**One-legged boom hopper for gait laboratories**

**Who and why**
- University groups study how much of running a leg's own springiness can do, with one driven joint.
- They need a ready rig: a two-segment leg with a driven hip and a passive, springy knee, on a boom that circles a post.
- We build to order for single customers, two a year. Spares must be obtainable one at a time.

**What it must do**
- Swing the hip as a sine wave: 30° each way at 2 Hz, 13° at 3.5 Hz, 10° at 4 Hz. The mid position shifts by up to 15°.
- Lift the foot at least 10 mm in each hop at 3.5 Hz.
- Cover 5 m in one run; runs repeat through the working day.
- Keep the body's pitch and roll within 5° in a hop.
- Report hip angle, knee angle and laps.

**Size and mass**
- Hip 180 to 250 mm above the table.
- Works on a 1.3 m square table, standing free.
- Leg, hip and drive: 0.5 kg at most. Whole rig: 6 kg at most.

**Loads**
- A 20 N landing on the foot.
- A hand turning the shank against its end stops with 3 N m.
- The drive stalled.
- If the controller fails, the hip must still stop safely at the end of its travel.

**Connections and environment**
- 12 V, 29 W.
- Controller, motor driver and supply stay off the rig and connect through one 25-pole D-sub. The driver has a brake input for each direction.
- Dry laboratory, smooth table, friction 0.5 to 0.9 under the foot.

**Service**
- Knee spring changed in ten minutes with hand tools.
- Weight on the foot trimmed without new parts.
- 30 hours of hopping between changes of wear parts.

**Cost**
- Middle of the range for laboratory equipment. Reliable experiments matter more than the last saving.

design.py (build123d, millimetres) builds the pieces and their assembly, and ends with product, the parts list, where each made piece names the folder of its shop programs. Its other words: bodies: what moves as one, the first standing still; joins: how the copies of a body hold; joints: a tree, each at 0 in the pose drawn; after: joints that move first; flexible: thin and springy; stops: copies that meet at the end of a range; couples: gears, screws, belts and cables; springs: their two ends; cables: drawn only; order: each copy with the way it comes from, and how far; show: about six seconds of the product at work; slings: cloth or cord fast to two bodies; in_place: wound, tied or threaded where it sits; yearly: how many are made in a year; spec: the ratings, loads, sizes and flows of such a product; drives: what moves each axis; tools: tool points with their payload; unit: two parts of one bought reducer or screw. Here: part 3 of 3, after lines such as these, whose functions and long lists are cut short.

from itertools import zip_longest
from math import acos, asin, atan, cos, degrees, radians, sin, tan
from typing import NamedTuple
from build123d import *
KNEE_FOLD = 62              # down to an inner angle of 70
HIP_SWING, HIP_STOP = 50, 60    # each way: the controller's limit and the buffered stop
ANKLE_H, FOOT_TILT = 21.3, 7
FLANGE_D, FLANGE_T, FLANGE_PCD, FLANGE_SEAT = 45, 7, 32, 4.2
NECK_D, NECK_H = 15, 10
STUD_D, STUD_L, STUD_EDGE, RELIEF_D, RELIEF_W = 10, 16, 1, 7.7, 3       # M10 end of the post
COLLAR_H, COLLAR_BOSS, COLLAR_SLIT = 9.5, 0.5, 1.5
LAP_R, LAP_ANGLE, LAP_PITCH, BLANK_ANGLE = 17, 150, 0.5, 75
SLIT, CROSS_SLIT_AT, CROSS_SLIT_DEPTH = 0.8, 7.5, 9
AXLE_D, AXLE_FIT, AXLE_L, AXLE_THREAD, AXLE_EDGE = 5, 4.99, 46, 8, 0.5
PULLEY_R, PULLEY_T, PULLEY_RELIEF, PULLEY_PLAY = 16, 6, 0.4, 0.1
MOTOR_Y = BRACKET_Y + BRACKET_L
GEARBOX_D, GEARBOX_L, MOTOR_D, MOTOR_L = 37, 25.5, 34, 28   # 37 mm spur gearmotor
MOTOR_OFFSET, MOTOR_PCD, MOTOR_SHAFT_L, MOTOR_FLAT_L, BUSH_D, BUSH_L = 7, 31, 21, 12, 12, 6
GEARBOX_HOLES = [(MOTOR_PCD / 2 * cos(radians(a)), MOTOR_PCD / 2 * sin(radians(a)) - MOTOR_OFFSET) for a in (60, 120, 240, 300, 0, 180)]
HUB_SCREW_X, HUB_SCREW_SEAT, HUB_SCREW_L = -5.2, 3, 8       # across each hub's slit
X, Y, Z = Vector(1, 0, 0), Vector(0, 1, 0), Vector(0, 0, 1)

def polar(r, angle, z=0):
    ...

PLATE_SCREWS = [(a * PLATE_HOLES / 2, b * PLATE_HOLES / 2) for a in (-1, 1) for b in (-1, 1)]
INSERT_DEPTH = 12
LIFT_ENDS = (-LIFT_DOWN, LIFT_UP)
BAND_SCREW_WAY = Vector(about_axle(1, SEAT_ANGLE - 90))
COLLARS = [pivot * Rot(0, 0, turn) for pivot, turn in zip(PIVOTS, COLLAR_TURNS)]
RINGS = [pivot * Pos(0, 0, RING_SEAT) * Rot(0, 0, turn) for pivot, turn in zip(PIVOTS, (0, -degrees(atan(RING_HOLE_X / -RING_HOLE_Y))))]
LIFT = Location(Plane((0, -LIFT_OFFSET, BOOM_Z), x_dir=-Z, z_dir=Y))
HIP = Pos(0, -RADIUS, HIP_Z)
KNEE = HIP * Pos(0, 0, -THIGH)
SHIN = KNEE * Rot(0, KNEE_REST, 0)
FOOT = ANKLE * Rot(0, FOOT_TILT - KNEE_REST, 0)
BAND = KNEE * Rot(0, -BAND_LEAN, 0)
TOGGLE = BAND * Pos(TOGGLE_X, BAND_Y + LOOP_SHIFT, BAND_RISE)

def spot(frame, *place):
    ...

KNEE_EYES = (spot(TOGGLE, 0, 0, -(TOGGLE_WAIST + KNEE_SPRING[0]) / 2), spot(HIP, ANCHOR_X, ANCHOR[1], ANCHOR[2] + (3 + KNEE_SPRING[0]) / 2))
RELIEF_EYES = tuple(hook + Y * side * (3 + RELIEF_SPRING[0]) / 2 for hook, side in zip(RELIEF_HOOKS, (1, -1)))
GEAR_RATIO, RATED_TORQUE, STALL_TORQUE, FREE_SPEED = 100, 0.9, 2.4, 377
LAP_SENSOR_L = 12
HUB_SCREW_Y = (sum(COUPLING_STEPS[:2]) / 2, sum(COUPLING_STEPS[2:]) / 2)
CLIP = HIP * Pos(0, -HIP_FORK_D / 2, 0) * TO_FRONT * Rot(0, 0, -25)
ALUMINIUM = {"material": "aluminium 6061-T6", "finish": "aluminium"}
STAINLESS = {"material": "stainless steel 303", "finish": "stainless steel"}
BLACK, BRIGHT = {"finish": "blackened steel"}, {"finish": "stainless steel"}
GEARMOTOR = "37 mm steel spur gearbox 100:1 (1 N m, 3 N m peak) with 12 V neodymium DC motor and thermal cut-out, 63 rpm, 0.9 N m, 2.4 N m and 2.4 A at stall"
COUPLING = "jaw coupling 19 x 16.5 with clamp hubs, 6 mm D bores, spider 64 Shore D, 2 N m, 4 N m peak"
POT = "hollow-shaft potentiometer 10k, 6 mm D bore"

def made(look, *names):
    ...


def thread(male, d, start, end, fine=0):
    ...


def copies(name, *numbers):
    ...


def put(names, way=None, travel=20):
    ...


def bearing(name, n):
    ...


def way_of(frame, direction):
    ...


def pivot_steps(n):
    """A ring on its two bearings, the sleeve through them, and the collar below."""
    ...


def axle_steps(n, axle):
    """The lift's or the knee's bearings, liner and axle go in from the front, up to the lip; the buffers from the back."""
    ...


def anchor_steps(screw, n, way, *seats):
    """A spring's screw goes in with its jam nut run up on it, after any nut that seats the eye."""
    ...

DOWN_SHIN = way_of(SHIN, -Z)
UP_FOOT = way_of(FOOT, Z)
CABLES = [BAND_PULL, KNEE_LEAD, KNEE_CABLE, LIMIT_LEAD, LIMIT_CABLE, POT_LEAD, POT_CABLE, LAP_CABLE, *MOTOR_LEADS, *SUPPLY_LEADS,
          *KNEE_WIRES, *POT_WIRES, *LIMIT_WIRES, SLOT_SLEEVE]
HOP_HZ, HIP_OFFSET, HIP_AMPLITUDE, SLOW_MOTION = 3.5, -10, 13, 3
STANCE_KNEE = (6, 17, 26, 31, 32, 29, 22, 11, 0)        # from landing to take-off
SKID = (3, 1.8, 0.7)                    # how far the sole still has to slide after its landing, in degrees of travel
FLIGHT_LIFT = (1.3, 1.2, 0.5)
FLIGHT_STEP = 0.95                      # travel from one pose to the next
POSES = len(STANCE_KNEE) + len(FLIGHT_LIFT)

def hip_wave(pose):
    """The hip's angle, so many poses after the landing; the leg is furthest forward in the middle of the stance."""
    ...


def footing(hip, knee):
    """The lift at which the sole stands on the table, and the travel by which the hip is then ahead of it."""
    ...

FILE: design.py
def hops(count):
    poses, travel = [], 0
    for _ in range(count):
        for pose, lift in enumerate(FLIGHT_LIFT, len(STANCE_KNEE)):
            travel += FLIGHT_STEP
            poses.append((travel, lift, hip_wave(pose), 0))
        foothold = travel + FLIGHT_STEP - footing(hip_wave(0), STANCE_KNEE[0])[1] + SKID[0]
        for pose, (knee, skid) in enumerate(zip_longest(STANCE_KNEE, SKID, fillvalue=0)):
            lift, ahead = footing(hip_wave(pose), knee)
            travel = foothold - skid + ahead
            poses.append((travel, lift + 0.1, hip_wave(pose), knee))
    return [{"move": {name: round(value, 1) for name, value in zip(("travel", "lift", "hip", "knee"), pose)},
             "seconds": round(SLOW_MOTION / HOP_HZ / POSES, 2), "steady": True} for pose in poses]


product = {
    "name": "One-legged boom hopper with a sprung knee",
    "yearly": 2,
    "pieces": {
        **made(ALUMINIUM, "Post plate", "Swivel ring", "Lift knuckle", "Fork block", "Boom", "Boom clamp", "Spring clamp", "Hip fork", "Motor bracket",
               "Limit disc", "Hip block", "Thigh tube", "Knee block", "Bearing liner", "Stop disc", "Knee plate", "Shank tube", "Ankle plug",
               "Foot clevis", "Foot disc"),
        **made(STAINLESS, "Pivot sleeve", "Hip shaft", "Hip spacer", "Axle spacer", "Toggle"),
        **made({**STAINLESS, "threads": [thread(False, 5, polar(LAP_R, LAP_ANGLE), polar(LAP_R, LAP_ANGLE, COLLAR_H), LAP_PITCH)]}, "Clamp collar"),
        **made({**STAINLESS, "threads": [thread(True, AXLE_D, (0, 0, end * AXLE_L / 2), (0, 0, end * (AXLE_L / 2 - AXLE_THREAD))) for end in (-1, 1)]}, "Axle"),
        **made({**STAINLESS, "threads": [thread(False, STUD_D, (0, 0, 0), (0, 0, FLANGE_T + NECK_H))]}, "Post flange"),
        **made({**STAINLESS, "threads": [thread(True, STUD_D, (0, 0, -RELIEF_W), (0, 0, -STUD_L))]}, "Post"),
        **made({**STAINLESS, "material": "stainless spring steel 301", "flexible": True}, "Band"),
        **made({"material": "spring steel", "finish": "zinc steel"}, "Knee spring", "Relief spring"),
        **made({"material": "TPU", "finish": "#a4c832 plastic"}, "Sole"),
        **made({"material": "FR4", "finish": "green plastic"}, "Limit board"),
        "Granite": {"bought": "granite base 195 x 175 x 40 with four M5 inserts", "material": "granite", "finish": "#2b2a26 paint", "grams": 4000,
                    "threads": [thread(False, 5, (x, y, 0), (x, y, -INSERT_DEPTH)) for x, y in PLATE_SCREWS]},
        "Rubber foot": {"bought": "FOOT 12x5"},
        "Gearbox": {"bought": GEARMOTOR, "material": "zinc", "finish": "#77787a paint", "grams": 62,
                    "threads": [thread(False, 3, (x, y, 0), (x, y, -3.5)) for x, y in GEARBOX_HOLES]},
        "Gearbox output": {"bought": GEARMOTOR, "material": "steel", "finish": "steel", "grams": 14},
        "Motor can": {"bought": GEARMOTOR, "material": "steel", "finish": "zinc steel", "grams": 85},
        "Armature": {"bought": GEARMOTOR, "material": "copper", "finish": "copper", "grams": 21},
        "Shaft hub": {"bought": COUPLING, "material": "aluminium", "finish": "aluminium", "grams": 5,
                      "threads": [thread(False, 2.5, (HUB_SCREW_X, -SLIT / 2, HUB_SCREW_Y[0]), (HUB_SCREW_X, -7.9, HUB_SCREW_Y[0]))]},
        "Motor hub": {"bought": COUPLING, "material": "aluminium", "finish": "aluminium", "grams": 5,
                      "threads": [thread(False, 2.5, (HUB_SCREW_X, -SLIT / 2, HUB_SCREW_Y[1]), (HUB_SCREW_X, -7.9, HUB_SCREW_Y[1]))]},
        "Spider": {"bought": COUPLING, "material": "TPU", "finish": "#2c6248 plastic", "grams": 1},
        "Hip pot": {"bought": POT, "material": "PA6", "finish": "black plastic", "grams": 3},
        "Pot rotor": {"bought": POT, "material": "PA6", "finish": "black plastic", "grams": 0.5},
        "Knee sensor": {"bought": "potted side-shaft Hall angle sensor, two-axis, 20 to 70 mT, programmable curve, 5 V, analogue", "material": "PA6", "finish": "black plastic", "grams": 2},
        "Lap sensor": {"bought": "Hall proximity switch M5 x 0.5, 5 V", "material": "brass", "finish": "nickel", "grams": 2,
                       "threads": [thread(True, 5, (0, 0, 0), (0, 0, -LAP_SENSOR_L), LAP_PITCH)]},
        "Sensor nut": {"bought": "thin nut M5 x 0.5", "material": "brass", "finish": "nickel", "grams": 0.7, "threads": [thread(False, 5, (0, 0, 0), (0, 0, 2.5), LAP_PITCH)]},
        "Motor plug": {"bought": "4-pole wire-to-wire connector, 2.54 mm, 3 A, keyed", "material": "PA6", "finish": "#efe6d2 plastic", "grams": 1},
        "Sensor plug": {"bought": "4-pole wire-to-wire connector, 1 mm, 1 A, keyed", "material": "PA6", "finish": "black plastic", "grams": 0.2},
        "Controller plug": {"bought": "D-sub 25 plug with hood, 5 A", "material": "ABS", "finish": "dark grey plastic", "grams": 30},
        "Buffer": {"bought": "polyurethane round cord 4 x 18, 95 Shore A", "material": "TPU", "finish": "black plastic", "grams": 0.27},
        "Hip buffer": {"bought": "polyurethane sleeve 8 x 3.9 x 6, 80 Shore A", "material": "TPU", "finish": "black plastic", "grams": 0.27},
        "Deck grommet": {"bought": "slit rubber grommet, oblong 7.1 x 3.7 x 8, for 2.7 cable", "material": "rubber", "finish": "black rubber", "grams": 0.1},
        "Knee grommet": {"bought": "slit rubber grommet 7.2 x 2.7 x 5", "material": "rubber", "finish": "black rubber", "grams": 0.2},
        "Boom tie": {"bought": "cable tie 2.5 x 100", "material": "PA6", "finish": "#efe9dc plastic", "grams": 0.2},
        "Bundle tie": {"bought": "cable tie 2.5 x 60", "material": "PA6", "finish": "#efe9dc plastic", "grams": 0.2},
        "Magnet": {"bought": "MAGNET 4x3"},
        "Knee magnet": {"bought": "neodymium ring magnet 10 x 7 x 8, N42, magnetised across its diameter", "material": "steel", "finish": "nickel", "grams": 2.4},
        **{f"{name} bearing {ring}": {"bought": f"BEARING {size}"} for name, size in (("Hip", 625), ("Drive", 696), ("Axle", 695), ("Swivel", 6803)) for ring in ("inner", "outer")},
        "Flange nut": {"bought": "flanged nylon-insert nut M5, anodised aluminium", "material": "aluminium", "finish": "#12a5c0 paint", "grams": 0.7,
                       "threads": [thread(False, 5, (0, 0, 0), (0, 0, 6.3))]},
        "Slotted screw": {"bought": "slotted cheese head screw ISO 1207 M2.5x10", "material": "steel", "finish": "zinc steel", "grams": 0.5,
                          "threads": [thread(True, 2.5, (0, 0, 0), (0, 0, -10))]},
        **{name: {"bought": size, **BLACK} for name, size in {
            "Collar screw": "ISO4762 M4x14", "Ring screw": "ISO4762 M4x12", "Pinch screw": "ISO4762 M3x16", "Knuckle screw": "ISO4762 M3x12",
            "Anchor screw": "ISO4762 M3x20", "Ankle bolt": "ISO4762 M3x18", "Band screw": "ISO4762 M3x5", "Stop screw": "ISO4762 M2.5x3",
            "Ring set screw": "ISO4026 M4x6", "Hub screw": "ISO4762 M2.5x8", "Disc screw": "ISO4026 M2.5x8", "Block screw": "ISO4026 M3x4",
            "Sensor screw": "ISO4026 M2.5x3", "Fixing screw": "ISO4762 M2.5x5", "Jam nut": "ISO4035 M3", "E-clip": "DIN6799 4"}.items()},
        **{name: {"bought": size, **BRIGHT} for name, size in {
            "Plate screw": "ISO10642 M5x16", "Sunk screw": "ISO10642 M2.5x8", "Flange screw": "ISO4762 M4x8", "Blanking screw": "ISO7045 M3x6",
            "Spring pin": "ISO4762 M3x12", "Long spring pin": "ISO4762 M3x16", "Motor screw": "ISO4762 M3x6", "Bracket screw": "ISO7045 M2x8", "Board screw": "ISO4762 M1.6x8",
            "Ankle nut": "ISO10511 M3", "Eye lock nut": "ISO10511 M3", "Pot pin": "ISO2338 2x12", "Stop pin": "ISO2338 4x12"}.items()},
    },
    "bodies": {
        "stand": ["Granite-1"],
        "swivel": [*copies("Swivel ring", 1, 2), *copies("Swivel bearing outer", 1, 2, 3, 4), "Ring screw-1", *copies("Ring set screw", *range(1, 7)), "Magnet-1",
                   "Lift knuckle-1", *copies("Knuckle screw", 1, 2), "Bearing liner-1", *copies("Axle bearing outer", 1, 2), *copies("Buffer", 1, 2),
                   "Long spring pin-1", "Eye lock nut-1", "Jam nut-1", "Relief spring-1", "Bundle tie-1"],
        "boom": ["Fork block-1", "Axle-1", *copies("Axle bearing inner", 1, 2), *copies("Axle spacer", 1, 2), *copies("Flange nut", 1, 2),
                 *copies("Pinch screw", 1, 5, 6, 7), "Boom-1", "Spring clamp-1", "Spring pin-1", "Jam nut-2", *copies("Boom clamp", 1, 2), "Hip fork-1",
                 *copies("Sunk screw", 1, 2, 3, 4), "Hip bearing outer-1", "Drive bearing outer-1", "Limit board-1", *copies("Board screw", 1, 2, 3, 4), "Hip pot-1", "Pot pin-1",
                 "Motor bracket-1", *copies("Bracket screw", 1, 2, 3, 4), "Gearbox-1", "Motor can-1", *copies("Motor screw", 1, 2, 3, 4),
                 "Stop pin-1", "Hip buffer-1", *copies("Deck grommet", 1, 2), *copies("Boom tie", 1, 2, 3), "Motor plug-1", *copies("Sensor plug", 1, 2, 3)],
        "armature": ["Armature-1"],
        "thigh": ["Hip block-1", "Hip shaft-1", "E-clip-1", "Hip bearing inner-1", "Drive bearing inner-1", "Gearbox output-1", "Motor hub-1", "Spider-1", "Shaft hub-1",
                  *copies("Hub screw", 1, 2), "Pot rotor-1", "Limit disc-1", "Magnet-2", "Disc screw-1", "Block screw-1", "Hip spacer-1", "Anchor screw-1", "Jam nut-3",
                  *copies("Pinch screw", 2, 3), "Thigh tube-1", "Knee block-1", "Knee sensor-1", "Sensor screw-1", "Knee grommet-1", "Bearing liner-2",
                  *copies("Axle bearing outer", 3, 4), "Stop disc-1", "Stop screw-1", "Fixing screw-1", *copies("Buffer", 3, 4), "Knee spring-1"],
        "toggle": ["Toggle-1"],
        "shank": ["Fork block-2", "Axle-2", "Knee magnet-1", *copies("Axle bearing inner", 3, 4), *copies("Axle spacer", 3, 4),
                  *copies("Flange nut", 3, 4), "Pinch screw-4", "Knee plate-1", *copies("Slotted screw", 1, 2), "Band-1", "Band screw-1",
                  "Shank tube-1", "Ankle plug-1", "Foot clevis-1", "Ankle bolt-1", "Ankle nut-1", "Sunk screw-5", "Foot disc-1", "Sole-1"],
    },
    # The post's stud and every screw without a lock nut go in with medium threadlocker. Pinch screws take 1.1 N m, collar screws 2 N m,
    # hub screws 0.8 N m, the block screw 0.6 N m and the axles' nuts 2 N m; the rings' radial screws are only run up to the bearings, as keepers.
    "joins": [
        *([f"Clamp collar-{n}", f"Pivot sleeve-{n}", "clamp"] for n in (1, 2)),
        *([f"Pivot sleeve-{n}", "Post-1", "clamp"] for n in (1, 2)),
        *([f"Swivel bearing outer-{n}", f"Swivel ring-{(n + 1) // 2}", "press"] for n in (1, 2, 3, 4)),
        *([piece, "Lift knuckle-1", "glue"] for piece in ("Bearing liner-1", *copies("Axle bearing outer", 1, 2))),
        *([piece, "Knee block-1", "glue"] for piece in ("Bearing liner-2", *copies("Axle bearing outer", 3, 4))),
        *([piece, "Hip fork-1", "glue"] for piece in ("Hip bearing outer-1", "Drive bearing outer-1", "Pot pin-1", "Stop pin-1")),
        *([grommet, "Hip fork-1", "press"] for grommet in copies("Deck grommet", 1, 2)), ["Knee grommet-1", "Knee block-1", "press"],
        *([piece, "Boom-1", "clamp"] for piece in ("Fork block-1", "Spring clamp-1", *copies("Boom clamp", 1, 2))),
        *([tie, "Boom-1", "tie"] for tie in copies("Boom tie", 1, 2, 3)),
        ["Hip block-1", "Thigh tube-1", "clamp"], ["Knee block-1", "Thigh tube-1", "clamp"], ["Fork block-2", "Shank tube-1", "clamp"],
        ["Magnet-1", "Swivel ring-1", "glue"], ["Magnet-2", "Limit disc-1", "glue"], ["Knee magnet-1", "Axle-2", "glue"],
        ["Ankle plug-1", "Shank tube-1", "glue"], ["Sole-1", "Foot disc-1", "glue"], ["Toggle-1", "Band-1", "glue"],
        *([f"Buffer-{n}", block, "press"] for n, block in enumerate(("Lift knuckle-1", "Lift knuckle-1", "Knee block-1", "Knee block-1"), 1)),
        ["Hip buffer-1", "Stop pin-1", "press"],
        ["Shaft hub-1", "Hip shaft-1", "clamp"], ["Motor hub-1", "Gearbox output-1", "clamp"],
        *([foot, "Granite-1", "glue"] for foot in copies("Rubber foot", 1, 2, 3, 4)),
    ],

    "joints": [
        # The bearings turn without end; the bundle winds on the post for the two laps of a run, and the boom is led back between runs
        {"name": "travel", "type": "hinge", "on": "stand", "moves": "swivel", "at": list(RINGS[0].position), "axis": [0, 0, 1]},
        {"name": "lift", "type": "hinge", "on": "swivel", "moves": "boom", "at": list(LIFT.position), "axis": [-1, 0, 0], "range": list(LIFT_ENDS),
         "after": {"hip": HIP_SWING, "knee": KNEE_FOLD}},
        {"name": "hip", "type": "hinge", "on": "boom", "moves": "thigh", "at": list(HIP.position), "axis": [0, 1, 0], "range": [-HIP_STOP, HIP_STOP]},
        {"name": "knee", "type": "hinge", "on": "thigh", "moves": "shank", "at": list(KNEE.position), "axis": [0, 1, 0], "range": [0, KNEE_FOLD]},
        # The toggle has no guide: it hangs between the taut spring and the band, and so moves along their line
        {"name": "band", "type": "slide", "on": "thigh", "moves": "toggle", "at": list(TOGGLE.position), "axis": list(way_of(BAND, -Z)),
         "range": [0, radians(KNEE_FOLD) * PULLEY_R]},
        {"name": "armature", "type": "hinge", "on": "boom", "moves": "armature", "at": list(spot(HIP, 0, MOTOR_Y + GEARBOX_L, -MOTOR_OFFSET)), "axis": [0, 1, 0]},
    ],
    "stops": [*({"joint": "lift", "at": at, "between": ["Fork block-1", f"Buffer-{n}"]} for n, at in enumerate(LIFT_ENDS, 1)),
              *({"joint": "knee", "at": at, "between": ["Fork block-2", f"Buffer-{n}"]} for n, at in enumerate((0, KNEE_FOLD), 3)),
              *({"joint": "hip", "at": at, "between": ["Hip block-1", "Hip buffer-1"]} for at in (-HIP_STOP, HIP_STOP))],
    "couples": [{"follows": "armature", "drive": "hip", "ratio": -GEAR_RATIO, "between": ["Armature-1", "Gearbox output-1"], "unit": True},
                {"follows": "band", "drive": "knee", "ratio": radians(PULLEY_R), "cable": True}],
    "slings": [["Band-1", "toggle", "shank"]],
    "drives": [{"joint": "hip", "by": ["Gearbox-1", "Gearbox output-1"], "rated": RATED_TORQUE, "peak": STALL_TORQUE, "speed": FREE_SPEED, "brake": False}],
    "tools": [{"on": "Sole-1", "at": list(spot(FOOT, 0, 0, -ANKLE_H)), "payload_kg": 0}],
    "springs": [{"copy": "Knee spring-1", "from": ["thigh", list(KNEE_EYES[1])], "to": ["toggle", list(KNEE_EYES[0])]},
                {"copy": "Relief spring-1", "from": ["swivel", list(RELIEF_EYES[0])], "to": ["boom", list(RELIEF_EYES[1])]}],
    "cables": CABLES,
    "order": [
        put("Granite-1"), put(copies("Rubber foot", 1, 2, 3, 4), -Z), put("Post plate-1", Z), put(copies("Plate screw", 1, 2, 3, 4), Z),
        put("Post flange-1", Z), put(copies("Flange screw", 1, 2, 3, 4), Z), put("Post-1", Z),
        {"group": "knuckle", "steps": [put("Lift knuckle-1"), *axle_steps(1, "Axle-1")]},
        {"group": "lower pivot", "steps": [*pivot_steps(1), put("Lap sensor-1", -Z), put("Sensor nut-1", -Z), put("Blanking screw-1", -Z),
                                           put("@knuckle", Z), put(copies("Knuckle screw", 1, 2), Z)]},
        put("@lower pivot", Z, 170), put("Collar screw-1", way_of(COLLARS[0], X), 30),
        {"group": "upper pivot", "steps": pivot_steps(2)},
        put("@upper pivot", Z, 120), put("Collar screw-2", way_of(COLLARS[1], X), 30),
        put("Fork block-1", -Y, 30), put("Flange nut-1", X), put("Flange nut-2", -X),
        {"group": "foot", "steps": [put("Foot disc-1"), put("Foot clevis-1", UP_FOOT), put("Sunk screw-5", UP_FOOT), put("Sole-1", -UP_FOOT)]},
        {"group": "knee axle", "steps": [put("Axle-2"), put("Knee magnet-1", -Y, 30)]},
        {"group": "limit disc", "steps": [put("Limit disc-1"), put("Magnet-2", -Y)]},
        anchor_steps("Anchor screw-1", 3, X)[0],
        {"group": "band", "steps": [put("Band-1"), put("Toggle-1", -Y)]},
        {"group": "leg", "steps": [
            put("Knee block-1"), *axle_steps(2, "@knee axle"), put("Knee sensor-1", X), put("Sensor screw-1", -Y),
            put("Knee grommet-1", Z), put("Stop disc-1", Y), put("Fixing screw-1", Y), put("Stop screw-1", Y),
            put("Fork block-2", DOWN_SHIN, 35), put("Flange nut-3", -Y), put("Flange nut-4", Y),
            put("Knee plate-1", -Y), put(copies("Slotted screw", 1, 2), -Y),
            put("Shank tube-1", DOWN_SHIN), put("Pinch screw-4", way_of(SHIN, X)), put("Ankle plug-1", DOWN_SHIN),
            put("@foot", -UP_FOOT), put("Ankle bolt-1", Y, 25), put("Ankle nut-1", -Y),
            put("Thigh tube-1", Z), put("Pinch screw-3", -X), put("Hip block-1", Z), put("Pinch screw-2", X), put("@anchor 3", X),
            put("@band", -Y), put("Band screw-1", way_of(SHIN, BAND_SCREW_WAY)), put("Knee spring-1", X),
            put("@limit disc", Z, 30), put(["Hip pot-1", "Pot rotor-1"], Z, 30)]},
        {"group": "drive", "steps": [
            put("Motor bracket-1"), put(["Gearbox-1", "Gearbox output-1", "Motor can-1", "Armature-1"], Y, 30), put(copies("Motor screw", 1, 2, 3, 4), -Y),
            put(["Motor hub-1", "Spider-1", "Shaft hub-1"], -Y), put("Hub screw-2", -Z)]},
        # The clamps go on the bare boom, which lines them up before the fork is screwed under them. The board goes in with its lead plugged.
        {"group": "hopper", "steps": [
            put("Boom-1"), put("Spring clamp-1", Y, 160), put("Pinch screw-5", -X), put("Boom clamp-2", -Y, 80), put("Boom clamp-1", -Y, 30),
            put("Hip fork-1", -Z), put(copies("Sunk screw", 1, 2, 3, 4), -Z), put("Pinch screw-6", X), put("Pinch screw-7", -X),
            put("Limit board-1", -Z, 35), put(copies("Board screw", 1, 2, 3, 4), Y, 10), put(copies("Deck grommet", 1, 2), Z),
            put("Hip buffer-1", -X), put("Stop pin-1", Y),
            put("@leg", -Z, 35), put("Hip shaft-1", Y, 70), put("Hip spacer-1", -Y), put(bearing("Hip", 1), -Y), put(bearing("Drive", 1), Y),
            put("E-clip-1", way_of(CLIP, X)), put("Block screw-1", -X), put("Disc screw-1", -X), put("Pot pin-1", Z),
            put("@drive", Y, 40), put(copies("Bracket screw", 1, 2, 3, 4), Z), put("Hub screw-1", -Z)]},
        put("@hopper", -Y, 30), put("Pinch screw-1", -Z),
        *anchor_steps("Long spring pin-1", 1, Z, "Eye lock nut-1"), *anchor_steps("Spring pin-1", 2, Z), put("Relief spring-1", Z),
        {"put": copies("Boom tie", 1, 2, 3), "in_place": "tied"}, {"put": ["Bundle tie-1"], "in_place": "tied"},
        put("Motor plug-1", -Z), put(copies("Sensor plug", 1, 2, 3), -Z), put("Controller plug-1", Z),
    ],
    "show": hops(7),
    "spec": {"grams": 5420,
             "volts": 12, "watts": 29,
             # A landing of five times the hopper's weight, the stalled motor, and a hand on the shank against its stops.
             "loads": [{"on": "Sole-1", "newtons": 20, "way": [0, 0, 1]}, {"joint": "hip", "newton_metres": STALL_TORQUE}, {"joint": "knee", "newton_metres": 3}]},
}
